We sell home appliances under our own brand and have them made under contract. Customers want a floor robot that they needn't empty after every run, so we ask for a robot vacuum and mop with an emptying dock.

1. Volume is 60,000 sets a year. It is a mid-price product: cost counts on every piece.
2. The robot's body is at most 390 mm across, bristles apart. It cleans under furniture with 115 mm of clearance and weighs under 4 kg.
3. The closed dock takes at most 250 mm of width, 190 mm of depth and 330 mm of height, including anything that it lays on the floor but not the mains connector.
4. The robot vacuums hard floors and short carpet, with at least 6,000 Pa at its fan.
5. One charge lasts 4 hours on the quiet setting.
6. It crosses door sills up to 12 mm, stops at stairs and finds its way in unlit rooms.
7. It carries at least 350 ml of dust and 150 ml of water.
8. It docks by itself, and charges and empties even when it stands 3 degrees crooked. The dock stores at least 2 litres of dust.
9. The dock runs on 230 V, with emptying rated at 950 W. It takes our standard two-core cord with a C17 connector and must pass IEC 60335.
10. The owner empties the robot, clears hair from its main brush, removes the mop and takes the dust out of the dock without tools.
11. The maker is a moulder of small appliances. Its moulds have straight-pulling slides only, it can't mould two materials in one piece, and it assembles by hand.

---

## What the needs come down to

My mass budget is 3.35 kg: shells and chassis 1.10, wheel drives 0.46, battery 0.40, tank and mop 0.37, brush module 0.30, fan 0.12, electronics 0.20, rangefinder 0.18, the rest 0.22. That is 33 N on the floor, so a drive wheel carries up to 16.5 N when the two share the whole weight. The hard cases are a 12 mm sill, a roller jammed by hair, and the dock's suction on its own walls.

## Four choices that set the layout

| Question | Taken | Alternative | Why it loses |
|---|---|---|---|
| Where does the dust leave? | Through the tank's rear; the robot backs in | Through the roller's opening, from a plate under the robot | The plate must reach the roller near the robot's centre: 290 mm of dock against 190 |
| How does it find its way? | Laser rangefinder in a turret, 22 mm above the shell | Camera in the lid | It needs light |
| What meets a sill? | A fixed 45-degree chin, 125 mm wide | A full-width bumper | Its strip hangs 8.6 mm above the floor, so a 12 mm sill would trip it |
| How are the wheels hung? | Sprung arms | Fixed axles | With the caster on a 12 mm sill and the mop's rear edge on the floor, the wheels would lift 12 × 167/297 = 7 mm |

The battery lies in front, the roller in the middle and the tank at the rear, where it slides out. In the dock the round berth takes the front of the lower half. The motor and mains parts stand behind it, and a dust bag has the full depth above.

## Standing crooked in the dock

The berth has a radius of 176.5 mm round a 175 mm body, so it guides the robot to within about 3 mm sideways. A radius of 178 mm would allow 6 mm, too much for the pads and the flap. Three degrees of heading error shift the rear by 174 × tan 3° = 9 mm, so at worst the pads stand 9 + 3 = 12 mm off. The contacts' tips touch 1 mm beside their axes, which makes 13 mm; the pads are flat for 13.4 mm each side of their middles. The open flap's tip, 188 mm from the robot's middle, stands up to 10 + 3 = 13 mm off. The suction mouth is 74 mm wide inside, which leaves the tank's 46 mm flap 14 mm each side; a 50 mm flap would have only 12 mm. A flared silicone lip seals on the tank's round back. It is pressed by 1.1 mm, of which 3 mm sideways take 3 × 44/174 = 0.8 mm at its end.

## Drives

The gear case is the suspension arm, which saves a separate bracket. Its pivot bearing is 37 mm long and reaches across the wheel's plane, so the wheel's load doesn't overhang it. The wheel drops 27 mm. The spring pulls about 11.5 N on a 43 mm lever, against 60 mm to the axle: 8 N at the wheel, and 4 N at full drop. The arms rest on their upper stops only while the wheels carry more than that, plus the arm's own weight.

| | Wheel | Roller |
|---|---|---|
| Motor | Size 385, brushed | Size 385, brushed |
| Reduction | 4 × 4 × 3.67 = 58.7 | 4.67 × 1.56 = 7.3 |
| Rated, at 0.9 a stage | 0.34 N m, 135 rpm | 0.047 N m, 1,090 rpm |
| At the current limit | 0.94 N m | 0.16 N m |
| Needed | 16.5 N × 26.4 mm = 0.44 N m on the sill's edge | Carpet drag, to be tested; 0.047 N m gives 2.2 N at the tips |

At the limit the last wheel stage carries 0.94/0.0176 = 53 N on teeth of module 0.8, 6.8 mm wide. That is about 32 MPa in the acetal pinion, acceptable for a stall, as acetal yields at about 65 MPa. The wheel's load bends the nylon output shaft by 16.5 × 10.5 = 173 N mm where its flats begin, beside the ball bearing: about 5 MPa.

The two wheel motors and the roller's use the same pinion. The side brush's drive, the rangefinder, the pump and both fans are bought complete.

## Air, dust and water

The roller's housing floats on two pins, and a soft bellows joins it to the tank. Silicone flaps shut the tank's inlet and outlet. The dust chamber is 89 × 119 × 43 mm, less the port's bulge: 0.44 litre. The water chamber holds about 0.2 litre. The pump feeds the cloth through a valve that opens at 5 kPa; the full tank's head is only 0.5 kPa, so it doesn't drip when standing.

In the dock, a valve limits the suction to 12 kPa. Over the lid's 160 × 137 mm that is 260 N. Ribs stiffen the lid; its sag is to be tested. The bag's room is about 144 × 126 × 133 mm, or 2.4 litres, so a bag sold as 3 litres doesn't unfold fully.

## Pieces for one moulder

At 60,000 a year moulds pay for nearly every piece. Walls are mostly 2 to 2.5 mm, with 0.6 to 1 degree of draft. Since slides only pull straight, hooks have windows through which the steel reaches them.

| Pieces | Material | Process |
|---|---|---|
| Chassis, shell, lids, tank, gear cases, mop plate | ABS | Injection moulding |
| Bumper, its strip, turret, brush guard | PC-ABS, for knocks | Injection moulding |
| Dock base, shell, bag tub, supply cover, duct, mouth, riser | ABS V0, round the mains parts | Injection moulding |
| Gears | Acetal against PA6 in every mesh | Injection moulding |
| Windows, buttons, light guide | PC | Injection moulding |
| Tyres; bellows | TPU; TPE | Injection moulding, fitted afterwards |
| Flaps, seals; dock motor mounts | Silicone; EPDM | Rubber moulding |
| Roller core; blades | ABS; TPE | Extrusion; the blades slide into T slots |
| Charging pads; bumper spring | Brass; stainless 301 | Stamping |
| Tank studs; caster stem | Brass; steel | Cold heading |
| Wheel springs | Spring steel | Coiling |
| Gaskets, the dock motor's filter, mop cloth | Foam, felt | Die cutting |

## Leads

The main board lies over the battery with its sockets along the edges. The leads have slack at the wheel arms and the brush housing. Rear leads lie in hooks under the top shell; those of the two rear stair sensors run over the wheel hoods. Spring contacts reach the tank's pump, so the tank pulls out freely. In the dock, a cover boxes in the supply and the inlet's tabs, away from the motor's exhaust.

## Building and opening it

Wheel, brush and caster modules are built first and laid into the chassis from above and below. Then come blower, board, rangefinder and the finished top. The bumper, battery, bottom cover, roller and guard follow, and last the tank and mop. The dock is built from its base upward. There are 90 thread-forming screws in three sizes, plus two countersunk ones on the latch and seven machine screws at the motors.

Tank, mop, roller guard and bag come out by hand. The battery is behind four screws.

## Check against the brief

| Need | Verdict |
|---|---|
| Body 390 mm, clearance 115 mm | Met: 352 and 102 mm |
| Under 4 kg | 3.35 kg by budget; to be weighed |
| Dock 250 × 190 × 330 mm | Met: 225 × 170 × 291 mm |
| 6,000 Pa | Met by the blower's rating, 7,000 Pa. Pick-up on short carpet is to be tested; the owner takes the mop off first |
| 4 hours | 14.4 V × 5.2 Ah = 75 Wh allows 18.7 W; I expect 16 W, to be tested |
| 12 mm sill | To be tested: the torque suffices, but while the belly slides over the sill the springs leave each wheel only some 4 to 8 N for grip. To climb the edge a wheel needs a grip of 26.4/23 = 1.15, more than plain rubber surely gives, so the tyre's blocks must hook on to it; if they slip, they must be cut deeper and coarser. Beyond about 10 degrees from square the bumper strip touches first, and the robot must square up |
| Stairs | To be tested: four sensors ahead and two behind, since the robot backs into its dock and could drop down a stair onto someone. The rear two look down just outside the mop, 55 mm behind the axles. The controller holds backing to 0.2 m/s: 0.1 s to react and braking at 2 m/s² take 20 + 10 = 30 mm, so the wheels should stop short of the edge |
| Unlit rooms | Met: the laser brings its own light |
| 350 ml dust, 150 ml water | Met: 440 and about 200 ml |
| 3 degrees crooked | Not shown yet. With heading and sideways error together the sums give 13 of 13.4 mm at the pads, 13 of 14 mm at the flap's tip, and a lip still pressed by 1.1 − 0.8 = 0.3 mm. The mouldings' scatter can use up what is left at pads and lip, so the pads must become wider and the lip longer. Whether the robot slides home with only 1.5 mm of play all round is to be tested |
| 2 litres stored | Met: 2.4 litres |
| 230 V, 950 W, C17 cord | Met: 950 W motor, C18 inlet; the 30 W supply comes on top |
| IEC 60335 | To be tested; duct, mouth and riser lie in the same space as the mains parts, where plain ABS could feed a fire. All three are moulded in ABS V0, which costs a little more |
| No tools | Met for the tasks named; the side brush needs a screwdriver |
| Mid price | Not costed; pieces, moulds and assembly time have to be priced before release |
| Maker's limits | Met: straight slides, one material a piece, hand assembly |

Some weak spots stay open. The laser scans at 90 mm, so an edge between there and 102 mm can catch the turret, which has no bump switch and needs one. The bellows is bonded in and must be renewed when the brush module comes out, unless its cuff and rim are changed to clip in. The handed gear cases, covers and hoods need a mould for each side. One side brush sweeps corners on the right only; the buyer has yet to say whether that is enough.

design.py (build123d, millimetres) builds the pieces and their assembly, and ends with product, the parts list, where each made piece names the folder of its shop programs. Its other words: bodies: what moves as one, the first standing still; joins: how the copies of a body hold; joints: a tree, each at 0 in the pose drawn; after: joints that move first; loose: taken away before the rest moves; flexible: thin and springy; stops: copies that meet at the end of a range; couples: gears, screws, belts and cables; followers: pushed along until they touch; springs: their two ends; cables: drawn only; order: each copy with the way it comes from, and how far; show: about six seconds of the product at work; bends: pressed aside as the other moves; limbs: a latch, tab or flap that bends as part of its piece; yearly: how many are made in a year; spec: the ratings, loads, sizes and flows of such a product; turn: leaves its place by turning; drives: what moves each axis. Part 1 of 5:

FILE: design.py
"""Robot vacuum and mop with its emptying dock.

Sizes are in the robot's own frame: its centre is over the origin, it looks along -y, and +x is its left.
The assembly turns that frame by SET, so that the dock stands at +x."""
from functools import cache
from math import acos, atan, atan2, cos, degrees, dist, hypot, radians, sin, sqrt, tan

from build123d import *


# Mouldings and screws
WALL, THIN = 2.5, 2
DRAFT, SKIN_DRAFT, DEEP_DRAFT = 1, 0.75, 0.6
BIG, SMALL = 2.9, 2.2  # thread-forming screws
PILOT = {BIG: 2.3, SMALL: 1.75}
BOSS = {BIG: 6, SMALL: 4.6}
CLEAR = {BIG: 3.2, SMALL: 2.4}
SIDES = (1, -1)  # left, right
PLAY = 0.25  # running fit of a moulded bore

# Long-lever microswitch, 13 x 6: the lever's slope at rest, where it switches, where its cam leaves it, and at the switch's own stop
LEVER_L, LEVER_FREE, LEVER_TRIPS, LEVER_PRESSED, LEVER_STOP = 20, 12.5, 5, 3.4, 2
LEVER_READY = 9.4  # the bumper at rest holds its levers here
LEVER_HINGE, CARRIER_HINGE = (5.4, -5.3, 2.9), (0, 6, 8)

# Robot's skin
BODY_R = 175
UNDER, TOP, HEIGHT = 11, 80, 102
FLOOR, CEILING = UNDER + WALL, TOP - WALL
SKIRT_Y = 27.4  # the top shell's skirt begins here
CROWN_R, LEDGE_R, LEDGE_Z = 161, 167, 77.2  # front edge of the top shell, and its ledge under the bumper's lip
LID = dict(half_w=107, half_l=149, side_r=900, end_r=149, corner_r=72)
LID_Y, LID_Z, LID_TOP = -5, 79.4, 82
DOT_PITCH, DOT_D, DOT_DEPTH, PANEL_PITCH = 6.2, 2.2, 0.35, 5.2
TURRET = (0, -10)
TURRET_PLAN = dict(half_w=38, half_l=38, side_r=75, end_r=75, corner_r=22)
COLLAR, COLLAR_TOP, CAP_Z = 4.5, 86, 93.5
CAP_POST_R = 37.8
GUARD_Z, GUARD_HALF, GUARD_SCREW = 74.6, 47, 40
PILL_Y, PILL_L, PILL_W, BUTTON_OFF = -104, 48, 20, 12
GRILLE_Y, GRILLE_Z = range(46, 84, 8), range(22, 63, 4)
BUMPER_END, BUMPER_Z, BUMPER_LIP_R, BUMPER_TRAVEL = 22, 10.6, 164.6, 3.5
JOG, JOG_GAP = 55, 4.6  # at the bumper's ends the gap slants outward by this angle
BUMPER_TAB_X, BUMPER_TAB_Y, BUMPER_FLOAT = 164.4, -12, 2.6  # it also gives sideways by this much
STRIP_END, STRIP_TOP, STRIP_R = -49, 20, 177
RAMP_TOP, RAMP_FOOT_R, STRIP_SEAT = 15.5, 170, 16.4  # the strip's underside is a ramp
CHIN_HALF, CHIN_R, CHIN_GAP = 62.5, 173, 3.5  # at the front that ramp is the bottom cover's, so a door sill leaves the bumper alone
RUNNER_X, RUNNER_W, RUNNER_Z, RUNNER_YS = 24, 1.5, 3.5, (-164, -153, -135, -121)  # these carry the nose on to the caster
STRIP_BEARINGS, STRIP_SCREW_R = (-150, -115, -65, -30), 170.4
FRONT_WINDOW = (52, 25, 47)  # width, height, middle
SIDE_WINDOW = (22, 38, -20, 35)  # width, height, middle in y and z
PANE_W, PANE_Z = 14, (35, 43)  # width of the pane in it, and the centres of its ends
PAD_X, EYE_X, BAND_Z = 32, 62, 71.8  # charging pads and homing receivers over the tank
CHARGING_PAD, PAD_LEG, PAD_SHEET, PAD_BEND = (28, 7), (3, 5.5), 0.3, 0.3
WIRE_LANE, WIRE_Z, WIRE_CROSSING = (51.5, 61.5), 76.2, 131  # the rear leads lie in hooks under the ceiling
LANE_HOOKS, CROSSING_HOOKS = (58, 84, 110), (-34, 0, 30)

# Chassis
TOWERS = [(s * x, y) for x, y in ((74, -133), (84, -80), (140, 62), (98, 126)) for s in SIDES]
TOWER_TOP = 69
LID_SCREWS = [(s * x, y) for x, y in ((40, -134), (90, -10), (30, 108)) for s in SIDES]
LID_BOSS_Z, LID_PEG = 73, (0, 46)
BATTERY = (135, 39, 37)
BATTERY_Y, BAY_TOP, PAD_T = -89, 51, 4
COVER_SCREWS = [(s * x, y) for x, y in ((52, -120), (70, -60.5)) for s in SIDES]
COVER_REAR = -27
WELL = (-102.2, 82, -41, 45)  # pocket of the brush module
WELL_TOP, WELL_WALL = 56.5, 2.2
BOARD = (140, 66, 1.6)
BOARD_AT = (0, -89, 59)
BOARD_HOLES = [(x, y) for x in (-56, 0, 56) for y in (-15, 15)]
SCANNER_EARS, SCANNER_Z = [(x, y) for x in (-42, 42) for y in (-28, 28)], 65
DROP_SENSOR_R, DROP_SENSOR_BEARINGS, DROP_SENSOR_EAR, DROP_SENSOR_Z = 150, (-143, -105, -75, -37), 10, 20
REAR_SENSOR = (128, 55.5)  # one on each side, outside the mop: they see a stair before the wheels reach it backward
WALL_SENSORS = [((13, -149.5, 41), 0), ((157.3, -7, 29), 90), ((-157.3, -33, 29), -90)]  # screw's place, turn
WALL_SENSOR_PEG = (-20, -1.5)
FRAME_TOP = 72
BUMPER_SWITCH_R, BUMPER_SWITCH_BEARINGS, BUMPER_SWITCH_Z, SWITCH_PINS = 162.7, (-140, -40), 33, 6.5
KNOCK_BEARINGS, KNOCK_TRAVEL = (-135, -45), 2.55  # the levers' tips; they switch after 1.5 of this, from ahead or from the side
DROP_SWITCH = (95, -68.4, 17.5)
LEAF_Y, LEAF_T, LEAF_HALF, LEAF_Z, LEAF_W = -164, 0.4, 47, 22, 6
LEAF_SCREW, LEAF_SEAT, LEAF_BEND = (0, -151), 36.6, 1.6
LEAF_ROOT, LEAF_SLOPE, LEAF_FREE = 8, 3, 4.5  # each arm is bent forward, and by 4.5 degrees more than it sits
SPEAKER = (-120, 86)
CASTER, CASTER_TRAIL, CASTER_ROLLER_D, CASTER_ROOF, CASTER_NECK, CASTER_TOP = (0, -136), 6, 20, 28, 32, 44
SIDE_BRUSH, SIDE_BRUSH_R, SIDE_BRUSH_ANGLE = (-93, -123), 72, 195
SIDE_MOTOR_EARS, SIDE_MOTOR_EAR_R, SIDE_MOTOR_EAR_Z = (70, 150), 20, 21
FAN, FAN_X, FAN_L, FAN_RING_L = (80, 43), 93.7, 23, 9.8  # axis in y and z
FAN_LUG = (20, 7, 7.5)  # reach, width and length

# Wheel modules, places in y and z
WHEEL_D, WHEEL_W, WHEEL_X, RIM_D = 70, 18, 117, 60
AXLE, PIVOT, WHEEL_MOTOR, HORN = (0, WHEEL_D / 2), (-60, 22), (-52, 46), (-57, 65)
ARM_DROP, HORN_R = 25, 4.2
FINE, COARSE, SHIFT, BACKLASH = 0.6, 0.8, 0.3, 0.25  # modules; pinions are shifted out and wheels in; backlash in modules
PINION_N, IDLER_N, OUTPUT_N = 12, 48, 44
CASE_X, CASE_END = 127.5, 147
GEAR_X = (130.2, 134.7, 139.5)  # where the three stages begin
FIRST_IDLER_W, SECOND_IDLER_W, BRUSH_IDLER_W, IDLER_GATE_R = 4, 4.4, 3.5, 4.5  # an idler is gated in its sunk web, clear of its thrust faces
CASE_SCREWS = [HORN, (-34, 54.8), (-21, 17.6), (18, 48.5)]
PIVOT_X, PIVOT_BORE, PIVOT_FLOAT, ARM_PIN_L = (104, 141), 4.15, 0.25, 45  # the arm's bearing reaches across the wheel's plane
HOOD = (106.7, 152.1, -68.6, 39.6)
HOOD_ROOF, HOOD_EAR_Z = 72, 21
HOOD_SCREWS = [(136, -75.4), (116, 46.4), (144, 46.4)]
SPRING_X, SPRING_POST_Y, SPRING_D, SPRING_WIRE, SPRING_COILS = 138.5, 32, 7, 0.8, 63
SPRING_TENSION = 3  # newtons, wound in
SPRING_FREE, SPRING_POSTS = 62, 9  # the length inside the hooks, and what the two posts take of it
MOTOR_D, MOTOR_L, MOTOR_SHAFT, MOTOR_SCREW = 27.7, 37.8, 2.3, 8  # size 385

# Brush module, places in y and z
ROLLER, ROLLER_D, CORE_D, ROLLER_ENDS = (10, 20), 42, 24, (-94.5, 55.3)  # with the guard's skids on the floor, blades and bristles press it by 1 mm
HOUSING_X, HOUSING_Z, HOUSING_R = (-101.5, 64), 11.4, 21.5
BRUSH_PIVOT, BRUSH_ARMS, BRUSH_DROP, BRUSH_LIFT = (-52, 14.6), (-58, 40), 3, 5
BRUSH_MOTOR, BRUSH_WHEEL_N, BRUSH_PINION_N, BRUSH_GEAR_N = (-24, 38), 56, 18, 28
BRUSH_CASE_END = 76.8
BRUSH_CASE_EARS, BRUSH_COVER_SCREWS = [(-23.5, 15.8), (37, 16.5)], [(-29.5, 25), (14.5, 39.5), (26, 20)]
THROAT_Z, PORT = 35, (40, 16)
SPIGOT_WALL, BELLOWS_RIM = 1.2, 10  # how far they stand out round the port
GUARD_LOW, GUARD_MOUTH, LATCH_XS = 5, 17.2, (-87, 50)
HOOK_XS, HOOK_REACH, GUARD_SWING, GUARD_STOPS, SKID_XS = (-87, -20, 50), 1.6, 12, (-70, -40, 32), (-99.2, 60.5)

# Tank and mop
TANK_HALF, TANK_FRONT, TANK_RIM, BAY_Y = 85, 48.7, 59, 47.2
TANK_TOP = TANK_RIM + THIN
PORT_Y, PORT_Z, POCKET = 167, 31, (54, 28, 33.3)  # the emptying port; width, height and middle of the pocket that its flap lies in
FILTER = (55, 67, 58, 128)
WATER_WALL_X = -37
PUMP, VALVE, FILL = (-62, 78), (-48, 112), (-52, 132)
TANK_STUDS, TANK_STUD_Z = (-50, -64), 49
LATCH_SCREWS, LATCH_ROOT, LATCH_HALF = [(-7, 129.5), (7, 129.5)], 134, 15
THUMB_HALF = 9.5
BIN_MOUTH, DOOR, DOOR_Z, DOOR_GASKET = (-31, 47, 55, 113), (-46, 52.5, 47.1, 119), TANK_TOP + 1.4, (4, 2)  # the gasket's width and thickness
DOOR_HINGE, DOOR_HINGE_X, DOOR_KNUCKLE, DOOR_PIN_L = (121.8, 63.6), 30, 2.4, 20
DOOR_TAB_X, DOOR_TAB_W, DOOR_CATCH_Z, DOOR_BARB = 41, 8, 47, 0.7
DOOR_REST = (133, 65.8)  # the edge that the open door lies on
BAY_OPEN = 66.4  # top of the tank's opening in the skirt
MOP_HALF, MOP_FRONT, MOP_R, MOP_Z, MOP_RIM = 118, 56, 167, 5, 8.2
CLOTH_T, HOOK_TAPE, HOOK_TAPE_AT = 6, (56, 16, 1), [(-78, 76), (78, 76), (0, 142)]  # the plate squeezes the pile by 1 mm, with about 4 N
MOP_LUGS, LUG_W, LUG_L, LUG_LOW, LUG_GROOVE = [(24, 66), (42, 142)], 7, 14, 8.5, (10.3, 12.3)  # inner face and front end of the lugs that the mop slides onto
MOP_LATCH_ROOT, MOP_LATCH_T, MOP_BARB = 119, 3, 1

# Dock
DOCK_HALF, DOCK_FRONT, DOCK_BACK, DOCK_BOW, DOCK_CORNER = 112.5, 132, 291, 205, 18
DOCK_FOOT, DOCK_SEAM, DOCK_RIM, DOCK_TOP = 3, 155, 281, 291
DOCK_FLOOR = DOCK_FOOT + WALL
BERTH_R, BERTH_TOP, NICHE_HALF, NICHE_Y, NICHE_TOP = 176.5, 84, 73, 151, 120
SLIT_XS, SLIT_W, SLIT_Z = (27, 69.5), 2.4, (86.5, 99)  # with a seam between their tops
CHEEK_Y, CHEEK_TOP = 187, 138
PANEL = (97, 121, 279, 30)  # half width, bottom, top, corner
PANEL_PEG_ZS, PANEL_PLAY = (175, 255), 0.6
PANEL_PEGS = [(x, z) for x in (-70, 70) for z in PANEL_PEG_ZS]
LIGHT = (18, 4, 264)
BEACON = (40, 12, 95)
BEACON_XS, BEACON_Y = (-25.8, 0, 25.8), 156.5  # the outer two shine through the inner slits, each to its own side
DECK_Z, TUB_X, TUB_Z, TUB_INSET, TUB_WALL = 277, 54.6, 127, 7.4, 2.8
TUB_GATE = (20, 216)
TUB_POSTS = [(-90, 178), (-93, 273), (47, 183), (18, 273)]
DOCK_FAN, DOCK_FAN_Z = (-52, 234), (14, 118)
FOAM, FOAM_AT, FOAM_LIFT = (96, 80, 6), (-42, 228), 3  # the motor's filter, and the room under it
SPIGOT_D, BAG_INLET, RELIEF, RELIEF_D = 33.2, (226, 240), (26, 252), 22
MOUTH, MOUTH_Z = (78, 30), 34
DUCT_X, DUCT_Y, DUCT_TOP, DUCT_GASKET = (51, 81), (191, 223), 124.5, (5, 4)  # the gasket's width and thickness
DUCT_EARS = [((0, 229), 20), ((89, 224), 82)]  # place and height of each screw's seat
SUPPLY_COVER, SUPPLY_COVER_SCREWS = (26, 236, 78), [(50, 231.5), (21.5, 250)]  # its side, front and roof
SUPPLY_NOTCHES = [(36, 8, 13), (91, 8, 18.5)]  # place, width and top
HINGE, HINGE_X, KNUCKLE_HALF, HINGE_PIN_L = (DOCK_BACK + 3.2, 281.5), 62, 10, 40
MAGNET, MAGNET_AT, MAGNET_GAP = (8, 3), (70, 162), 0.4
POWER_BOARD, CONTROL_BOARD, DOCK_BOARD_Z = (65, 265.5), (81, 195), 13
CONTROL_SIZE, CONTROL_HOLES, POWER_HOLES = (50, 38), [(-20.5, 0), (20.5, 0)], [(x, y) for x in (-31.5, 31.5) for y in (-16.5, 16.5)]
INLET, INLET_CUT = (72, 62), (27.5, 20)  # the cut-out of an IEC 60320 snap-in inlet
FEET = [(x, y) for x in (-78, 78) for y in (176, 280)]
BAG_SWITCH = (46.8, BAG_INLET[0] - 16.6, 140.55)
GROMMET, GROMMET_D = (174, BAG_SWITCH[2] + 0.6), 8  # the hole passes the lead's plug


# Sketches and features that the pieces share
def disc(d, x=0, y=0):
    with BuildSketch() as s:
        with Locations((x, y)):
            Circle(d / 2)
    return s.sketch


def outline(*corners):
    """A polygon through (x, y), or (x, y, radius) for a rounded corner."""
    with BuildSketch() as s:
        with BuildLine():
            Polyline([c[:2] for c in corners], close=True)
        make_face()
        for x, y, r in (c for c in corners if len(c) > 2 and c[2]):
            fillet(s.vertices().sort_by_distance((x, y, 0))[0], r)
    return s.sketch


def rect(x0, x1, y0, y1, r=0):
    with BuildSketch() as s:
        with Locations(((x0 + x1) / 2, (y0 + y1) / 2)):
            RectangleRounded(abs(x1 - x0), abs(y1 - y0), r) if r else Rectangle(abs(x1 - x0), abs(y1 - y0))
    return s.sketch


def slot(a, b, width):
    with BuildSketch() as s:
        SlotCenterPoint(((a[0] + b[0]) / 2, (a[1] + b[1]) / 2), b, width)
    return s.sketch


def polar(r, degrees, about=(0, 0)):
    return about[0] + r * cos(radians(degrees)), about[1] + r * sin(radians(degrees))


def bearing_of(a, b):
    return degrees(atan2(b[1] - a[1], b[0] - a[0]))


def lobes(*circles, grow=0):
    """The taut outline round circles (x, y, radius), listed anticlockwise."""
    circles = [(x, y, r + grow) for x, y, r in circles]
    pairs = list(zip(circles, circles[1:] + circles[:1]))
    normals = [bearing_of(a, b) - degrees(acos((a[2] - b[2]) / dist(a[:2], b[:2]))) for a, b in pairs]
    with BuildSketch() as s:
        with BuildLine():
            for k, (a, b) in enumerate(pairs):
                sweep_angle = (normals[k] - normals[k - 1]) % 360
                ThreePointArc([polar(a[2], normals[k - 1] + sweep_angle * t, a) for t in (0, 0.5, 1)])
                Line(polar(a[2], normals[k], a), polar(b[2], normals[k], b))
        make_face()
    return s.sketch


def sector(r0, r1, a0, a1):
    """A piece of a ring about the origin."""
    with BuildSketch() as s:
        with BuildLine():
            for r in (r0, r1):
                ThreePointArc(polar(r, a0), polar(r, (a0 + a1) / 2), polar(r, a1))
            for a in (a0, a1):
                Line(polar(r0, a), polar(r1, a))
        make_face()
    return s.sketch


def prism(sketch, z0, z1, taper=DRAFT, on=Plane.XY):
    """The sketch, laid at z0 and extruded to z1; it narrows toward z1 by the taper."""
    way = 1 if z1 > z0 else -1
    solid = Solid.extrude(sketch.face().moved(Pos(0, 0, z0)), (0, 0, z1 - z0))
    if taper:
        walls = [f for f in solid.faces() if abs(f.normal_at().Z) < 0.5]
        solid = solid.draft(walls, Plane((0, 0, z0), z_dir=(0, 0, way)), taper)
    return solid.moved(Location(on))


def peg(d, at, z0, z1, taper=DRAFT, on=Plane.XY):
    """A round boss, pin or hole, d across at z0."""
    base = Plane((at[0], at[1], z0), z_dir=(0, 0, 1 if z1 > z0 else -1))
    high = abs(z1 - z0)
    solid = Solid.make_cone(d / 2, d / 2 - high * tan(radians(taper)), high, base) if taper else Solid.make_cylinder(d / 2, high, base)
    return solid.moved(Location(on))


def turned(*profile, at=(0, 0), on=Plane.XY):
    """The profile of (radius, z) or (radius, z, corner radius), revolved about z."""
    return Solid.revolve(Plane.XZ * outline(*profile).face(), 360, Axis.Z).moved(Location(on) * Pos(*at))


def cut(*tools):
    add(list(tools), mode=Mode.SUBTRACT)


def fuse(*solids):
    add(list(solids))


def along_x(sketch, x0, x1, taper=0):
    """A sketch in y and z, extruded along x."""
    return prism(sketch, x0, x1, taper, Plane.YZ)


def along_y(sketch, y0, y1, taper=0):
    """A sketch in x and z, extruded along y."""
    return prism(sketch, -y0, -y1, taper, Plane.XZ)


def window(width, height, u, v, r=0):
    return rect(u - width / 2, u + width / 2, v - height / 2, v + height / 2, r)


def squircle(half_w, half_l, side_r, end_r, corner_r, grow=0, y=0):
    """Four bowed sides with round corners."""
    with BuildSketch() as s:
        with Locations((half_w - side_r, y)):
            Circle(side_r + grow)
        for centre, r in (((side_r - half_w, y), side_r), ((0, y + half_l - end_r), end_r), ((0, y + end_r - half_l), end_r))[:2 if half_l == end_r else 3]:
            with Locations(centre):
                Circle(r + grow, mode=Mode.INTERSECT)
        fillet([v for v in s.vertices() if abs(v.X) > 1 and abs(v.Y - y) > 1], corner_r + grow)
    return s.sketch


def both(a, b):
    """What two solids share."""
    return Compound(a.intersect(b).solids()).solid()


def lean(high, draft):
    return high * tan(radians(draft))


def boss(at, root, tip, screw=BIG, on=Plane.XY):
    return peg(BOSS[screw], at, tip, root, -DEEP_DRAFT, on)


def pilot(at, mouth, floor, screw=BIG, on=Plane.XY):
    """A cored hole for a thread-forming screw, with its lead-in."""
    r, step = PILOT[screw] / 2, 0.4 if floor > mouth else -0.4
    return turned((0, mouth), (r + 0.3, mouth), (r, mouth + step), (r - lean(abs(floor - mouth), 0.55), floor), (0, floor), at=at, on=on)


def seat(d, at, mouth, floor, on=Plane.XY):
    """A straight bore with a lead-in."""
    step = 0.3 if floor > mouth else -0.3
    return turned((0, mouth), (d / 2 + 0.3, mouth), (d / 2, mouth + step), (d / 2, floor), (0, floor), at=at, on=on)


def bearing_seat(at, mouth, floor, on):
    """For a 688 bearing: a drafted bore with eight straight crush ribs, which take up the moulding's scatter."""
    way = 1 if mouth > floor else -1
    crush = along_y(outline((7.96, floor), (8.5, floor), (8.5, floor + 4.4 * way), (7.96, floor + 3.4 * way)), -1, 1)
    bore = turned((0, mouth), (8.2, mouth), (8.1, floor), (0, floor))
    return bore.cut(*(crush.moved(Rot(0, 0, a)) for a in range(0, 360, 45))).solid().moved(Location(on) * Pos(*at))


def rib(x0, x1, y0, y1, root, tip, draft=DEEP_DRAFT):
    """A rib that has this outline at its tip."""
    return prism(rect(x0, x1, y0, y1), tip, root, -draft)


def dimple(point, size, way):
    """An etched dot, a shallow pyramid sunk along way."""
    way, wide = Vector(way).normalized(), 1.4 * size
    place = facing(Vector(point) - way * 0.4 * DOT_DEPTH, way) * Rot(90, 0, 0) * Pos(-wide / 2, 0, -wide / 2)
    return Solid.make_wedge(wide, 1.4 * DOT_DEPTH, wide, wide / 2, wide / 2, wide / 2, wide / 2).moved(place)


def gear_outline(module, teeth, shift):
    """Involute teeth of 20 degrees; the first points along +x."""
    pitch, angle = module * teeth / 2, radians(20)
    base, root, tip = pitch * cos(angle), pitch + module * (shift - 1.25), pitch + module * (shift + 1)

    def half(r):
        roll = acos(min(base / r, 1))
        return 90 / teeth + degrees((2 * shift * tan(angle) - BACKLASH / 2) / teeth + tan(angle) - angle - tan(roll) + roll)

    low = max(base, root)
    flank = (low, (low + tip) / 2, tip)
    edges = []
    for at in (360 * k / teeth for k in range(teeth)):
        for way in (-1, 1):
            edges.append(Edge.make_three_point_arc(*(polar(r, at + way * half(r)) for r in flank)))
            if root < low:
                edges.append(Edge.make_line(polar(root, at + way * half(low)), polar(low, at + way * half(low))))
        edges.append(Edge.make_line(polar(tip, at - half(tip)), polar(tip, at + half(tip))))
        edges.append(Edge.make_line(polar(root, at + half(low)), polar(root, at + 360 / teeth - half(low))))
    return Face(Wire(edges))


def meeting(a, ra, b, rb):
    """The point ra from a and rb from b, on the right of the way from a to b."""
    d = dist(a, b)
    return polar(ra, bearing_of(a, b) - degrees(acos((ra * ra + d * d - rb * rb) / (2 * ra * d))), a)


def meshed(a, phase, na, b, nb):
    """The angle at which a wheel at b stands in mesh with a pinion at a."""
    way = bearing_of(a, b)
    return way + 180 + 180 / nb - (phase - way) * na / nb


def swung(point, pivot, angle):
    return polar(dist(point, pivot), bearing_of(pivot, point) + angle, pivot)


def facing(point, way):
    """The place whose z axis points along way."""
    return Location(Plane(point, z_dir=way))


def on_shaft(side, x, at, phase=0):
    """The place on a cross shaft, with z pointing outward."""
    return Location(Plane((side * x, *at), x_dir=(0, *polar(1, phase)), z_dir=(side, 0, 0)))


def radial(r, bearing, z):
    """The place at which -y points away from the robot's centre."""
    return Pos(*polar(r, bearing), z) * Rot(0, 0, bearing + 90)


def mirrored(piece):
    with BuildPart() as p:
        add(mirror(piece, Plane.YZ, mode=Mode.PRIVATE))
    return p.part


# The robot's skin
def skin_r(z, inset=0):
    return BODY_R - inset - lean(z - UNDER, SKIN_DRAFT)


def drum(inset):
    return peg(2 * skin_r(0, inset), (0, 0), 0, TOP, SKIN_DRAFT)


def turret_plan(grow=0):
    return squircle(**TURRET_PLAN, grow=grow, y=TURRET[1])


def pill(grow=0):
    reach = (PILL_L - PILL_W) / 2
    return slot((0, PILL_Y - reach), (0, PILL_Y + reach), PILL_W + 2 * grow)


def guard_plan(grow=0):
    return window(2 * (GUARD_HALF + grow), 2 * (GUARD_HALF + grow), *TURRET, 7 + grow)


GUARD_SCREWS = [(TURRET[0] + x, TURRET[1] + y) for x in (-GUARD_SCREW, GUARD_SCREW) for y in (-GUARD_SCREW, GUARD_SCREW)]
CAP_POSTS = [polar(CAP_POST_R, a, TURRET) for a in range(45, 360, 90)]
BUTTONS = [(0, PILL_Y - BUTTON_OFF), (0, PILL_Y + BUTTON_OFF)]
PAD_SEAT = skin_r(BAND_Z) - 0.7
PAD_PLACES = [radial(PAD_SEAT, degrees(acos(s * PAD_X / PAD_SEAT)), BAND_Z) for s in SIDES]
EYE_Y = sqrt(skin_r(BAND_Z) ** 2 - EYE_X ** 2) - 10  # each receiver looks out through a tunnel
BUTTON_FLANGE, BUTTON_STROKE = (LID_Z - 1.5, LID_Z - 0.3), 0.6  # clear of the lid; the shell stops a hard push
FAN_RINGS_X = (TANK_HALF + 1.5, FAN_X + FAN_L + 2.5)  # where the two rubber rings are gripped


def behind_jog(y, gap=0):
    """What lies behind y at the skin, and behind the slanting end of the bumper's lip further in."""
    skin, run = sqrt(skin_r(TOP) ** 2 - BUMPER_END ** 2), 1 / tan(radians(JOG))
    side = [(200, 200), (200, y), *((skin - gap / sin(radians(JOG)) + (v - BUMPER_END) * run, v) for v in (y, 0))]
    return outline(*side, *((-x, v) for x, v in side[::-1]))


def pad_core(s):
    """The flat seat of a charging pad, and the slots of its legs."""
    place, (width, height) = PAD_PLACES[s < 0], CHARGING_PAD
    bed = both(along_y(window(width + 0.6, height + 0.4, s * PAD_X, BAND_Z), 160, 180), along_y(window(40, 20, 0, 0), 0, -20).moved(place))
    legs = [(place * Pos(k * (width / 2 - 0.4), 1.2)).position.X for k in SIDES]
    return bed.fuse(*(along_y(window(2, PAD_LEG[0] + 0.4, x, BAND_Z), 163, 180) for x in legs)).solid()


def top_shell_cores():
    grilles = {way: [along_x(window(5.6, 1.8, y, z), s * (sqrt(skin_r(z, WALL) ** 2 - (y + 2.8) ** 2) - 0.5), s * (BODY_R + 5)) for y in GRILLE_Y for z in GRILLE_Z]
               for way, s in (("+X", 1), ("-X", -1))}
    return {**grilles, "+Y": [pad_core(s) for s in SIDES] + [along_y(disc(5.1, s * EYE_X, BAND_Z), EYE_Y - 2, 180) for s in SIDES]}


@cache
def make_top_shell(cored=True):
    skirt = LEDGE_R + lean(LEDGE_Z - UNDER, SKIN_DRAFT)
    with BuildPart() as p:
        add(turned((0, UNDER), (BODY_R, UNDER), (skin_r(77.6), 77.6, 1.2), (163, TOP, 20), (0, TOP)))
        add(prism(behind_jog(SKIRT_Y, JOG_GAP), TOP + 1, UNDER, -SKIN_DRAFT), mode=Mode.INTERSECT)
        fuse(turned((0, UNDER), (skirt, UNDER), (LEDGE_R, LEDGE_Z), (CROWN_R, LEDGE_Z), (CROWN_R - 0.1, TOP, 1.2), (0, TOP)))
        room = turned((0, UNDER), (BODY_R - WALL, UNDER), (skin_r(75.5, WALL), 75.5), (162.5, CEILING), (0, CEILING))
        cut(both(room, prism(behind_jog(SKIRT_Y + THIN, JOG_GAP + WALL), UNDER, TOP, DEEP_DRAFT)))
        cut(turned((0, UNDER), (skirt - WALL, UNDER), (LEDGE_R - WALL, LEDGE_Z - WALL), (CROWN_R - WALL, LEDGE_Z - WALL), (CROWN_R - WALL - 0.1, CEILING), (0, CEILING)))
        cut(prism(rect(-200, 200, -200, -2), UNDER, LEDGE_Z - WALL))  # the bumper stands in for the front of the skirt
        for s in SIDES:  # guides and stops of the bumper; their slanting front edge centres it after a knock from the side
            x, y = BUMPER_TAB_X, BUMPER_TAB_Y - 2
            fuse(prism(sector(LEDGE_R - 1, LEDGE_R + 1.9, *sorted(90 - s * a for a in (94, 98))), LEDGE_Z - WALL, LEDGE_Z - 1, 0))
            guide = ((180, y), (x, y), (x - BUMPER_FLOAT, y + BUMPER_FLOAT), (x - BUMPER_FLOAT, y + 4 + BUMPER_TRAVEL), (180, y + 4 + BUMPER_TRAVEL))
            cut(prism(outline(*((s * u, v) for u, v in guide)), 70, TOP, 0))
        cut(prism(rect(-TANK_HALF - 1.2, TANK_HALF + 1.2, 130, 200), UNDER, BAY_OPEN, DEEP_DRAFT), prism(rect(-LATCH_HALF - 2, LATCH_HALF + 2, 160, 200), 60, 68.5))
        cut(prism(rect(-THUMB_HALF, THUMB_HALF, 160, 200), 60, 74.5))  # lets a thumb onto the latch
        # under the lid: seats of the turret guard, the buttons and the lid's bosses
        fuse(prism(guard_plan(2.8), CEILING + 1, GUARD_Z - WALL), prism(pill(5), CEILING + 1, 75.1), *(peg(11, at, CEILING + 1, LID_BOSS_Z - THIN) for at in LID_SCREWS))
        fuse(*(boss(at, GUARD_Z - 1, 67.5) for at in GUARD_SCREWS), *(boss(at, CEILING + 1, TOWER_TOP) for at in TOWERS))
        fuse(*(rib(s * 63.3, s * 64.7, 52, 126, CEILING + 1, TANK_TOP + 0.3) for s in SIDES))  # these keep the tank and its filter down
        fuse(*(rib(x - 0.7, x + 0.7, FAN[0] - 8, FAN[0] + 8, CEILING + 1, FAN[1] + 15.6) for x in FAN_RINGS_X))  # these press the fan's rings
        fuse(*(both(prism(rect(s * EYE_X - 4.3, s * EYE_X + 4.3, EYE_Y, 180), BAND_Z - 4.3, CEILING + 0.5, 0), room) for s in SIDES))
        lane = [rect(*WIRE_LANE, y - 2.5, y + 2.5) for y in LANE_HOOKS] + [window(5, 7, x, WIRE_CROSSING) for x in CROSSING_HOOKS]
        posts = [rect(WIRE_LANE[0] - 1.5, WIRE_LANE[0], y - 2.5, y + 2.5) for y in LANE_HOOKS] + [window(5, 1.5, x, WIRE_CROSSING - 4.25) for x in CROSSING_HOOKS]
        fuse(*(prism(tongue, WIRE_Z - 2.6, WIRE_Z - 1.2, 0) for tongue in lane), *(prism(post, WIRE_Z - 2.6, CEILING + 1, 0) for post in posts))
        cut(*(prism(tongue, CEILING, TOP, 0) for tongue in lane))  # the steel reaches the hooks from under the lid
        cut(prism(squircle(**LID, grow=0.3, y=LID_Y), LID_Z, TOP + 1, 0))
        fuse(peg(5, LID_PEG, LID_Z, TOP, 0))
        cut(prism(guard_plan(0.4), TOP, GUARD_Z), prism(pill(2.8), TOP, BUTTON_FLANGE[0] - BUTTON_STROKE), *(peg(6.6, at, TOP, LID_BOSS_Z) for at in LID_SCREWS))
        cut(peg(74, TURRET, 70, TOP, 0), *(peg(4, at, 70, TOP, 0) for at in BUTTONS), *(peg(CLEAR[BIG], at, 70, TOP, 0) for at in LID_SCREWS))
        cut(*(pilot(at, GUARD_Z, 67.5) for at in GUARD_SCREWS), *(pilot(at, TOWER_TOP, CEILING) for at in TOWERS))
        if cored:
            cut(*sum(top_shell_cores().values(), []))
    return p.part


@cache
def make_lid():
    field = []
    for row in range(-30, 31):
        for column in range(-20 + row % 2, 21, 2):
            x, y = column * DOT_PITCH / sqrt(2), LID_Y + row * DOT_PITCH / sqrt(2)
            out = (abs(x / 92) ** 3 + abs((y - LID_Y) / 130) ** 3) ** (1 / 3)
            if out < 1 and abs(x) ** 3 + abs(y - TURRET[1]) ** 3 > 48 ** 3 and not (abs(x) < 14 and y < PILL_Y + 28):
                field.append(dimple((x, y, LID_TOP), (1 if out < 0.75 else 0.75 if out < 0.88 else 0.5) * DOT_D, (0, 0, -1)))
    with BuildPart() as p:
        add(prism(squircle(**LID, y=LID_Y), LID_Z, LID_TOP, 0))
        fillet(p.edges().group_by(Axis.Z)[-1], 1.6)
        fuse(*(boss(at, LID_Z + 1, LID_BOSS_Z) for at in LID_SCREWS))
        cut(prism(turret_plan(COLLAR + 0.3), LID_Z, LID_TOP, 0), prism(pill(PLAY), LID_Z, LID_TOP, 0), *(pilot(at, LID_BOSS_Z, LID_Z + 0.6) for at in LID_SCREWS))
        cut(peg(5.2, LID_PEG, LID_Z, TOP + 0.1, 0), *field)
    return p.part


@cache
def make_turret_guard():
    with BuildPart() as p:
        add(prism(turret_plan(COLLAR), GUARD_Z, COLLAR_TOP))
        chamfer(p.edges().group_by(Axis.Z)[-1], 2)
        fuse(prism(guard_plan(), GUARD_Z, GUARD_Z + THIN, 0))
        cut(prism(turret_plan(COLLAR - THIN), GUARD_Z, COLLAR_TOP - 3.2), prism(turret_plan(-0.5), GUARD_Z + 5, COLLAR_TOP - THIN, 0), peg(63, TURRET, GUARD_Z, HEIGHT, 0))
        cut(*(peg(CLEAR[BIG], at, GUARD_Z, TOP, 0) for at in GUARD_SCREWS), *(peg(CLEAR[SMALL], at, TOP, HEIGHT, 0) for at in CAP_POSTS))
        cut(*(peg(BOSS[SMALL] + 0.3, at, COLLAR_TOP - 0.4, HEIGHT, 0) for at in CAP_POSTS))
    return p.part


@cache
def make_turret_cap():
    with BuildPart() as p:
        add(prism(turret_plan(), CAP_Z, HEIGHT - 0.5, 2))
        fillet(p.edges().group_by(Axis.Z)[-1], 1.8)
        fuse(prism(turret_plan(-3.2), HEIGHT - 1, HEIGHT, 0))  # the polished top
        cut(prism(turret_plan(-THIN), CAP_Z, HEIGHT - WALL, 2))
        fuse(*(boss(at, HEIGHT - 2, COLLAR_TOP - 0.4, SMALL) for at in CAP_POSTS))
        cut(*(pilot(at, COLLAR_TOP - 0.4, HEIGHT - WALL, SMALL) for at in CAP_POSTS))
    return p.part


SWITCH_TOP = BOARD_AT[2] + BOARD[2] + 5


@cache
def make_button():
    """One half of the pill, about its stem."""
    def half(grow):
        with BuildSketch() as s:
            add(slot((0, BUTTON_OFF - (PILL_L - PILL_W) / 2), (0, PILL_L), PILL_W + 2 * grow))
            add(rect(-20, 20, -20, BUTTON_OFF - 0.15 + min(grow, 0)), mode=Mode.INTERSECT)
        return s.sketch
    with BuildPart() as p:
        add(prism(half(0), BUTTON_FLANGE[1], LID_TOP, 0))
        fuse(prism(half(2), *BUTTON_FLANGE, 0))
        cut(prism(half(-1.6), BUTTON_FLANGE[0], LID_TOP - 1.8, 0))
        fuse(peg(3.8, (0, 0), LID_TOP - 1, SWITCH_TOP, DEEP_DRAFT))
        cut(peg(1.5, (0, 0), SWITCH_TOP, LID_TOP - 2, DEEP_DRAFT))
    return p.part


STRIP_SCREWS = [polar(STRIP_SCREW_R, a) for a in STRIP_BEARINGS]


def bumper_room():
    return turned((0, BUMPER_Z), (skin_r(BUMPER_Z, WALL), BUMPER_Z), (skin_r(CEILING, WALL), CEILING, 1.5), (0, CEILING))


def front_window_plan(grow=0):
    return window(FRONT_WINDOW[0] + 2 * grow, FRONT_WINDOW[1] + 2 * grow, 0, FRONT_WINDOW[2], 6 + grow)


def side_window_plan(grow=0):
    width, height, y, z = SIDE_WINDOW
    return slot((y, z - (height - width) / 2), (y, z + (height - width) / 2), width + 2 * grow)


def bumper_cores():
    reach = bumper_room().fuse(prism(rect(-165, 165, -20, 40), BUMPER_Z, CEILING, 0)).solid()
    return {"-Y": [along_y(front_window_plan(), -169, -BODY_R - 5)],
            "+X": [along_x(side_window_plan(), 169, BODY_R + 5)], "-X": [along_x(side_window_plan(), -169, -BODY_R - 5)],
            "+Y": [both(reach, along_y(rect(x - 5, x + 5, STRIP_SEAT + 7.6, TOP), y - 12, 30, -DRAFT)) for x, y in STRIP_SCREWS]}  # these free the tops of the screw bosses


@cache
def make_bumper(cored=True):
    with BuildPart() as p:
        add(turned((0, BUMPER_Z), (skin_r(BUMPER_Z), BUMPER_Z), (skin_r(TOP), TOP - 0.2, 4), (0, TOP - 0.2)))
        cut(bumper_room(), peg(2 * BUMPER_LIP_R, (0, 0), 70, TOP, 0))
        cut(prism(behind_jog(BUMPER_END), BUMPER_Z, TOP, -SKIN_DRAFT), prism(rect(-200, 200, -200, STRIP_END + 0.3), BUMPER_Z, STRIP_SEAT))
        fuse(*(boss(at, CEILING + 0.5, STRIP_SEAT, SMALL) for at in STRIP_SCREWS))
        fuse(*(prism(rect(s * BUMPER_TAB_X, s * 172, BUMPER_TAB_Y - 2, BUMPER_TAB_Y + 2), CEILING + 0.5, 74.6, 0) for s in SIDES))
        cut(*(pilot(at, STRIP_SEAT, STRIP_SEAT + 6, SMALL) for at in STRIP_SCREWS))
        if cored:
            cut(*sum(bumper_cores().values(), []))
    return p.part


@cache
def make_bumper_strip():
    low, inner = BUMPER_Z - THIN, BODY_R + 0.1
    with BuildPart() as p:
        add(turned((160.5, low), (RAMP_FOOT_R, low, 3), (STRIP_R, RAMP_TOP), (STRIP_R - 0.1, STRIP_TOP, 0.8), (inner + 0.06, STRIP_TOP), (inner, STRIP_SEAT),
                   (RAMP_FOOT_R - 0.8, BUMPER_Z), (160.5, BUMPER_Z)))
        add(prism(rect(-200, 200, -200, STRIP_END), low, TOP), mode=Mode.INTERSECT)
        within = turned((0, low + 1), (RAMP_FOOT_R - 0.4, low + 1), (STRIP_R - 0.7, STRIP_SEAT), (0, STRIP_SEAT))
        fuse(*(both(peg(7.6, at, STRIP_SEAT, low, -DRAFT), within) for at in STRIP_SCREWS))
        cut(peg(29, (SIDE_BRUSH[0], SIDE_BRUSH[1] - 2), low, BUMPER_Z + 1, 0), *(peg(CLEAR[SMALL], at, low, STRIP_SEAT, 0) for at in STRIP_SCREWS))
        cut(*(peg(4.6, at, STRIP_SEAT - THIN, low, -DRAFT) for at in STRIP_SCREWS))  # the heads lie under the ramp's face
        cut(prism(rect(-CHIN_HALF - CHIN_GAP, CHIN_HALF + CHIN_GAP, -200, STRIP_END), STRIP_SEAT, low, -DRAFT))  # room for the chin
    return p.part


@cache
def make_front_window():
    with BuildPart() as p:
        add(both(along_y(front_window_plan(-0.1), -160, -180), drum(0)))
        fuse(both(along_y(front_window_plan(2), -160, -180), drum(WALL)))
        cut(drum(WALL + 1.4))
        cut(both(along_y(front_window_plan(-2), -160, -180), drum(1.8)))
    return p.part


@cache
def make_left_side_window():
    """The funnel behind the bumper's upright window, with the wall sensor's pane at its bottom."""
    def funnel(grow, floor):
        ends = ((floor, slot(*((SIDE_WINDOW[2], z) for z in PANE_Z), PANE_W + 2 * grow)), (172, side_window_plan(grow - 1.3)))
        return Solid.make_loft([(Plane.YZ.offset(x) * sketch).wire() for x, sketch in ends], ruled=True)
    with BuildPart() as p:
        add(both(along_x(side_window_plan(1.8), 173, 166.3, DRAFT), drum(WALL)))
        cut(drum(WALL + 1.4))
        fuse(both(along_x(side_window_plan(-0.05), 167.5, 175, DRAFT), drum(WALL - 1)).cut(drum(WALL)))  # locates in the opening
        fuse(both(funnel(1.8, 166.3), drum(WALL + 0.7)))
        cut(funnel(0, 167.9), along_x(side_window_plan(-1.3), 172, 175, -DRAFT))
    return p.part


@cache
def make_right_side_window():
    return mirrored(make_left_side_window())


# The chassis and what is fixed to it
def well_plan(grow=0):
    right, left, front, rear = WELL
    step_x, step_y = -76 - grow, -24 - grow  # clears the right wheel's motor
    return outline((right - grow, rear + grow, 2 + grow), (right - grow, step_y, 2 + grow), (step_x, step_y), (step_x, front - grow, 2 + grow),
                   (left + grow, front - grow, 2 + grow), (left + grow, rear + grow, 2 + grow))


def battery_plan(grow=0):
    return window(BATTERY[0] + 3 + 2 * grow, BATTERY[1] + 2 + 2 * grow, 0, BATTERY_Y, 2 + grow)


def bellows_plan(grow=0):
    return window(PORT[0] + 2 * grow, PORT[1] + 2 * grow, 0, THROAT_Z, 3 + grow)


BOARD_SCREWS = [(BOARD_AT[0] + x, BOARD_AT[1] + y) for x, y in BOARD_HOLES]
SCANNER_SCREWS = [(TURRET[0] + x, TURRET[1] + y) for x, y in SCANNER_EARS]
DROP_SENSOR_PLACES = [radial(DROP_SENSOR_R, a, 0) for a in DROP_SENSOR_BEARINGS] + [Pos(s * REAR_SENSOR[0], REAR_SENSOR[1]) * Rot(0, 0, 90 * s) for s in SIDES]
DROP_SENSOR_SCREWS = [polar(DROP_SENSOR_R - DROP_SENSOR_EAR, a) for a in DROP_SENSOR_BEARINGS] + [(s * (REAR_SENSOR[0] - DROP_SENSOR_EAR), REAR_SENSOR[1]) for s in SIDES]
SIDE_MOTOR_SCREWS = [polar(SIDE_MOTOR_EAR_R, a, SIDE_BRUSH) for a in SIDE_MOTOR_EARS]
HOOD_PLACES = [(s * x, y) for s in SIDES for x, y in HOOD_SCREWS]
COVER_SEAT = UNDER + 2.6
WELL_ROOF = WELL_TOP + WELL_WALL
MOTOR_LEAD_HOLE, TANK_LEAD_HOLE, BATTERY_SOCKET = (-62, -30), (-57, 29), (52, BATTERY_Y)
PIVOT_LUGS = (PIVOT_X[0] - PIVOT_FLOAT - 1.6, PIVOT_X[1] + PIVOT_FLOAT + 1.6)


def chassis_cores():
    pivots = {way: [along_x(disc(3.97, *PIVOT), s * (PIVOT_LUGS[0] - 3), s * (BODY_R + 5))] for way, s in (("+X", 1), ("-X", -1))}
    return {**pivots, "+Y": [along_y(hole, WELL[3] - 1.5, BODY_R + 5) for hole in (bellows_plan(BELLOWS_RIM), *(disc(5.1, x, TANK_STUD_Z) for x in TANK_STUDS))]}

@cache
def make_chassis(cored=True):
    root, front = UNDER + 1, (0, BUMPER_TRAVEL)
    with BuildPart() as p:
        with BuildSketch(Plane.XY.offset(UNDER)):
            add(disc(2 * LEDGE_R, *front) & rect(-200, 200, -200, -2.3))
            Circle(165)
            add(rect(-200, 200, -200, -2.3) - disc(2 * LEDGE_R, *front), mode=Mode.SUBTRACT)
            add(disc(2 * (BODY_R - WALL - 0.3)) & rect(-200, 200, SKIRT_Y + THIN + 0.3, 200))
            add([rect(-TANK_HALF + 6, TANK_HALF - 6, BAY_Y + 4, 200, 3), rect(-TANK_HALF - 0.9, TANK_HALF + 0.9, 146, 200)], mode=Mode.SUBTRACT)
            add([disc(16, *at) for at in STRIP_SCREWS], mode=Mode.SUBTRACT)
            for s in SIDES:
                add(outline(*((s * x, y) for x, y in ((107, -37), (126, -37), (126, -52.5), (151.4, -52.5), (151.4, 25.5), (127.2, 25.5), (127.2, 38), (107, 38)))), mode=Mode.SUBTRACT)
        extrude(amount=WALL)
        # pockets that open downward: battery, brush module, its arms, caster
        fuse(prism(battery_plan(WALL), UNDER, BAY_TOP + WALL), prism(well_plan(WELL_WALL), UNDER, WELL_ROOF, DEEP_DRAFT), peg(45.5, CASTER, UNDER, CASTER_ROOF + WALL))
        for x in BRUSH_ARMS:
            fuse(prism(rect(x - 5.6, x + 5.6, -59, -41), UNDER, 23), prism(window(21, 7.4, x, BRUSH_PIVOT[0]), UNDER, 18.2))
        fuse(*(peg(13, at, UNDER, COVER_SEAT + THIN) for at in COVER_SCREWS), *(boss(at, root, 22.3) for at in COVER_SCREWS))
        # tank bay, fan cradle, rims
        for s in SIDES:
            fuse(rib(s * (TANK_HALF + 0.3), s * (TANK_HALF + 2.2), BAY_Y - 3 if s < 0 else BAY_Y - 2, 144.5, root, WELL_ROOF - 0.5, SKIN_DRAFT))
            fuse(prism(rect(s * 74, s * 76, BAY_Y - 1.5, TANK_FRONT + lean(TANK_RIM - 40, SKIN_DRAFT)), 40, root, -SKIN_DRAFT))  # the tank's stop
        fuse(rib(78, TANK_HALF + 1, BAY_Y - 2.2, BAY_Y - 0.7, root, WELL_ROOF - 0.5), rib(FAN_RINGS_X[1] - 0.9, FAN_RINGS_X[1] + 0.9, FAN[0] - 20, FAN[0] + 20, root, FAN[1] + 4))
        fuse(rib(FAN_X + FAN_L + FAN_LUG[2] + 0.1, FAN_X + FAN_L + FAN_LUG[2] + 1.6, FAN[0] - 5, FAN[0] + 5, root, FAN[1] - 16.5))  # keeps the fan against the tank
        fuse(*(prism(sector(170.2, 171.9, a, b), 17, root, -DRAFT) for a, b in ((13, 30), (150, 167))))
        fuse(*(prism(sector(169.3, 170.8, a, b), FRAME_TOP, root, -DEEP_DRAFT) for a, b in ((32, 56), (124, 148))))
        fuse(*(prism(sector(165, 166.6, a, b).moved(Pos(*front)), 19, root, -DRAFT) for a, b in ((-166, -161), (-19, -14), (-98, -82))))
        fuse(*(prism(sector(164.7, 166.2, a, b).moved(Pos(*front)), FRAME_TOP, root, -DEEP_DRAFT) for a, b in ((-111, -100), (-80, -69.5), (-60, -49))))  # the front frame
        for a, travel in ((-96, BUMPER_TRAVEL + 0.1), (-84, BUMPER_TRAVEL + 0.1), *((a, KNOCK_TRAVEL) for a in KNOCK_BEARINGS)):  # these take a knock, and spare the switches
            reach = skin_r(20.5, WALL) - travel
            bevel = along_x(outline((-155, UNDER), (4.4 - reach, UNDER), (-1 - reach, UNDER + 5.4), (-1 - reach, 22), (-155, 22)), -3, 3)
            fuse(both(rib(-1, 1, -reach, -160.5, UNDER, 20.5), bevel).moved(radial(0, a, 0)))
        fuse(rib(WELL[1] + 0.6, HOOD[0] - THIN - 1, 37, 38.5, root, WELL_ROOF - 0.5), rib(HOOD[1] + THIN + 1, 166, 31, 32.5, root, FRAME_TOP))  # these turn the fan's air to the grille
        fuse(peg(31.6, SPEAKER, 16.5, root, -DRAFT))
        # towers and posts
        posts = [(at, SCANNER_Z, WELL_ROOF - 1, BIG) for at in SCANNER_SCREWS] + [(at, BOARD_AT[2], BAY_TOP + 1, BIG) for at in BOARD_SCREWS]
        posts += [(at, HOOD_EAR_Z, root, BIG) for at in HOOD_PLACES] + [(at, SIDE_MOTOR_EAR_Z, root, BIG) for at in SIDE_MOTOR_SCREWS]
        posts += [(at, DROP_SENSOR_Z, root, SMALL) for at in DROP_SENSOR_SCREWS]
        posts += [(at[:2], at[2], CASTER_ROOF + 1 if turn == 0 else root, SMALL) for at, turn in WALL_SENSORS] + [(LEAF_SCREW, LEAF_SEAT, CASTER_ROOF + 1, SMALL)]
        fuse(*(boss(at, foot, tip, screw) for at, tip, foot, screw in posts), *(peg(10, at, TOWER_TOP + 1, root, -DEEP_DRAFT) for at in TOWERS))
        fuse(peg(13.6, CASTER, CASTER_NECK + THIN, CASTER_ROOF + 1, -DRAFT), peg(9, CASTER, CASTER_TOP, CASTER_NECK + 1, -DRAFT))
        for (x, y, z), turn in WALL_SENSORS:  # a peg clocks each wall sensor
            place = Pos(x, y) * Rot(0, 0, turn)
            fuse(peg(3.6, WALL_SENSOR_PEG, z, CASTER_ROOF + 1 if turn == 0 else root, -DEEP_DRAFT).moved(place), peg(2, WALL_SENSOR_PEG, z, z + 2).moved(place))
        for s in SIDES:
            post = (s * SPRING_X, SPRING_POST_Y)
            fuse(peg(7.6, post, HORN[1] - SPRING_D / 2 - 0.2, root, -DEEP_DRAFT), peg(4, post, HOOD_ROOF - 0.5, HORN[1] - 5, -DRAFT))
            x, y, z = s * DROP_SWITCH[0], *DROP_SWITCH[1:]  # the wheel switch's post, and the fork that clocks it
            fuse(boss((x, y), root, z, SMALL), rib(x - 5, x + 5, y + 15, y + 16.5, root, z + 1.2))
            cut(pilot((x, y), z, UNDER, SMALL), prism(window(6.8, 4, x, y + 16), z, z + 2, 0))
            for x in PIVOT_LUGS:  # lugs of the arm's pin
                lug = along_x(outline(*((PIVOT[0] + y, PIVOT[1] + z) for y, z in ((-4.6, -10), (4.6, -10), (4.3, 1.9), (1.9, 4.3), (-1.9, 4.3), (-4.3, 1.9)))), s * (x - 3), s * (x + 3))
                fuse(both(lug, rib(s * (x - 1.6), s * (x + 1.6), -70, -50, root, PIVOT[1] + 5)))
        for a in BUMPER_SWITCH_BEARINGS:
            place = radial(BUMPER_SWITCH_R, a, 0)
            fuse(rib(-5.5, 5.5, -1.2, 1.2, UNDER, BUMPER_SWITCH_Z).moved(place), *(peg(1.95, (s * SWITCH_PINS / 2, 0), BUMPER_SWITCH_Z - 1, BUMPER_SWITCH_Z + 4, 0).moved(place) for s in SIDES))
        cut(prism(battery_plan(), UNDER, BAY_TOP), prism(well_plan(), UNDER, WELL_TOP, DEEP_DRAFT), peg(40.5, CASTER, UNDER, CASTER_ROOF))
        for x in BRUSH_ARMS:
            cut(prism(rect(x - 3.5, x + 3.5, -56.9, -38), UNDER, 21), prism(window(16.8, 3.3, x, BRUSH_PIVOT[0]), UNDER, BRUSH_PIVOT[1] + 1.55))
        cut(*(peg(9, at, UNDER, COVER_SEAT) for at in COVER_SCREWS), *(pilot(at, COVER_SEAT, 20.6) for at in COVER_SCREWS))
        cut(*(peg(6.4, at, TOWER_TOP - WALL, UNDER, -DEEP_DRAFT) for at in TOWERS), *(peg(BOSS[BIG] + 0.3, at, TOWER_TOP, TOP, 0) for at in TOWERS), *(peg(CLEAR[BIG], at, 60, TOP, 0) for at in TOWERS))
        cut(*(pilot(at, tip, foot - 0.2, screw) for at, tip, foot, screw in posts), *(peg(4.2, (s * SPRING_X, SPRING_POST_Y), HORN[1] - 8, UNDER, -DEEP_DRAFT) for s in SIDES))
        cut(peg(9.8, CASTER, CASTER_ROOF, CASTER_NECK), seat(STEM_D + PLAY, CASTER, CASTER_NECK, CASTER_TOP), peg(9.2, SIDE_BRUSH, UNDER, FLOOR, 0))
        cut(*(prism(window(18.4, 9.4, 0, 0, 1.2), UNDER, FLOOR, 0).moved(place) for place in DROP_SENSOR_PLACES))
        cut(peg(28.2, SPEAKER, FLOOR + 1, 17, -DRAFT), peg(24, SPEAKER, FLOOR, 17, 0), *(prism(window(2, 2 * sqrt(121 - x * x), SPEAKER[0] + x, SPEAKER[1]), UNDER, FLOOR, 0) for x in range(-8, 9, 4)))
        for x in FAN_RINGS_X:
            cut(along_x(lobes((*FAN, 15.9), (FAN[0], 90, 17)), x - 3, x + 3), prism(window(6, FAN_LUG[1], x, FAN[0]), FAN[1] - FAN_LUG[0] - 0.3, FAN[1], -DRAFT))
        cut(peg(9, MOTOR_LEAD_HOLE, WELL_TOP, WELL_ROOF, 0), prism(window(20, 7, *TANK_LEAD_HOLE, 3), WELL_TOP, WELL_ROOF, 0), prism(window(32, 17, BATTERY_SOCKET[0] - 12, BATTERY_Y, 3), BAY_TOP, BAY_TOP + WALL, 0))
        if cored:
            cut(*sum(chassis_cores().values(), []))
    return p.part


@cache
def make_bottom_cover():
    """Shuts the battery bay and keeps the brush module's pins in their grooves; its rear edge is the module's lower stop. Its chin and two runners ride up door sills."""
    low, front = UNDER - THIN, CASTER[1] - 14
    side = [(CHIN_HALF, front), (CHIN_HALF, -124, 3), (75, -112, 3), (75, COVER_REAR, 3)]
    foot, back = CHIN_R - (RAMP_TOP - low), CHIN_R - THIN * sqrt(2)
    chin = turned((0, low), (foot, low), (CHIN_R, RAMP_TOP), (back, RAMP_TOP), (back - (RAMP_TOP - UNDER), UNDER), (0, UNDER))
    runner = along_x(outline(*zip(RUNNER_YS, (low, RUNNER_Z, RUNNER_Z, low))), -CHIN_HALF, CHIN_HALF)
    with BuildPart() as p:
        add(prism(outline(*side, *((-x, *rest) for x, *rest in side[::-1])), low, UNDER, 0))
        chamfer(p.edges().group_by(Axis.Z)[0], 1.2)
        fuse(both(chin, prism(rect(-CHIN_HALF, CHIN_HALF, -200, front + THIN), low, RAMP_TOP, 0)))
        fuse(*(both(runner, rib(s * RUNNER_X - RUNNER_W / 2, s * RUNNER_X + RUNNER_W / 2, -200, 0, low, RUNNER_Z)) for s in SIDES))
        cut(peg(41, CASTER, low, UNDER, 0), *(prism(window(21, 12, 0, 0, 2), low, UNDER, 0).moved(radial(DROP_SENSOR_R, a, 0)) for a in DROP_SENSOR_BEARINGS[1:3]))
        fuse(*(peg(8.8, at, UNDER - 0.5, COVER_SEAT) for at in COVER_SCREWS))
        fuse(*(prism(window(4, 2.8, x + s * 6, BRUSH_PIVOT[0]), low, BRUSH_PIVOT[1] - 1.55, 0) for x in BRUSH_ARMS for s in SIDES))
        cut(*(peg(6.2, at, low, COVER_SEAT - 1.8) for at in COVER_SCREWS), *(peg(CLEAR[BIG], at, low, COVER_SEAT, 0) for at in COVER_SCREWS))
    return p.part


@cache
def make_battery_pad():
    """One of two; the pack's lead lies between them."""
    with BuildPart() as p:
        add(prism(window(64, 8, 0, 0, 2), 0, PAD_T, 0))
    return p.part


@cache
def make_main_board():
    with BuildPart() as p:
        add(prism(window(*BOARD[:2], 0, 0, 4), 0, BOARD[2], 0))
        cut(*(peg(3.2, at, 0, BOARD[2], 0) for at in BOARD_HOLES))
    return p.part


LEAF_TAB_W, LEAF_ARM = 9, LEAF_HALF - LEAF_ROOT


@cache
def make_bumper_spring():
    """A leaf whose tips press the bumper out with 1.7 N, 3.6 N at its stop, with a tab bent back for its screw."""
    bend, top = (LEAF_Y + LEAF_T + LEAF_BEND, LEAF_SEAT - LEAF_BEND), LEAF_Z + LEAF_W
    with BuildPart() as p:
        add(along_y(rect(-LEAF_ROOT, LEAF_ROOT, LEAF_Z, top), LEAF_Y, LEAF_Y + LEAF_T))
        for s in SIDES:
            knee = Pos(s * LEAF_ROOT, LEAF_Y - LEAF_BEND)
            arm = along_y(outline((0, LEAF_Z), (s * LEAF_ARM, LEAF_Z, 1.5), (s * LEAF_ARM, top, 1.5), (0, top)), LEAF_BEND, LEAF_BEND + LEAF_T)
            fuse(prism(sector(LEAF_BEND, LEAF_BEND + LEAF_T, *sorted((90, 90 - s * LEAF_SLOPE))), LEAF_Z, top, 0).moved(knee), arm.moved(knee * Rot(0, 0, -s * LEAF_SLOPE)))
        fuse(along_y(rect(-LEAF_TAB_W / 2, LEAF_TAB_W / 2, LEAF_Z + 1, bend[1]), LEAF_Y, LEAF_Y + LEAF_T))
        fuse(along_x(sector(LEAF_BEND, LEAF_BEND + LEAF_T, 90, 180).moved(Pos(*bend)), -LEAF_TAB_W / 2, LEAF_TAB_W / 2))
        fuse(prism(rect(-LEAF_TAB_W / 2, LEAF_TAB_W / 2, bend[0], LEAF_SCREW[1] + 4), LEAF_SEAT, LEAF_SEAT + LEAF_T, 0))
        cut(peg(CLEAR[SMALL], LEAF_SCREW, LEAF_SEAT, LEAF_SEAT + LEAF_T, 0))
    return p.part


def caster_fork_cores():
    return {"+X": [along_x(disc(2.97, CASTER_TRAIL, CASTER_ROLLER_D / 2), -13, 25)]}


@cache
def make_caster_fork(cored=True):
    with BuildPart() as p:
        add(turned((0, 12.5), (19, 12.5), (18.7, 26, 3), (4.5, 26), (4.4, CASTER_NECK), (0, CASTER_NECK)))
        cut(turned((0, 12.5), (17.3, 12.5), (17.05, 24, 1.5), (0, 24)))
        cheek = along_x(outline((-12.2, 25), (-12, 12.5), (3, 3.5), (9, 3.5), (12, 12.5), (12.2, 25)), -12, 12)  # its ramp leads the roller onto a sill
        fuse(*(both(cheek, rib(s * 7.6, s * 10, -20, 20, 25, 3.5)) for s in SIDES))
        cut(seat(STEM_D - 0.06, (0, 0), STEM_Z, CASTER_NECK))
        if cored:
            cut(*caster_fork_cores()["+X"])
    return p.part


@cache
def make_caster_roller():
    r, bore = CASTER_ROLLER_D / 2, (3 + PLAY) / 2
    with BuildPart() as p:
        add(turned((bore, -7.1), (3.2, -7.1), (3.4, -1), (r - 2.9, -1), (r - 2.7, -6.6), (r - 1.1, -6.6, 0.6), (r - 0.25, -3.5, 6), (r, 0),
                   (r - 0.25, 3.5, 6), (r - 1.1, 6.6, 0.6), (r - 2.7, 6.6), (r - 2.9, 1), (3.4, 1), (3.2, 7.1), (bore, 7.1)))
    return p.part


STEM_D, STEM_Z, STEM_HEAD, STEM_GROOVE, STEM_END = 5, 24, (8, 1.6), (4, 20.3, 21.05), 22.8  # from the head's face; groove for a DIN 6799 clip
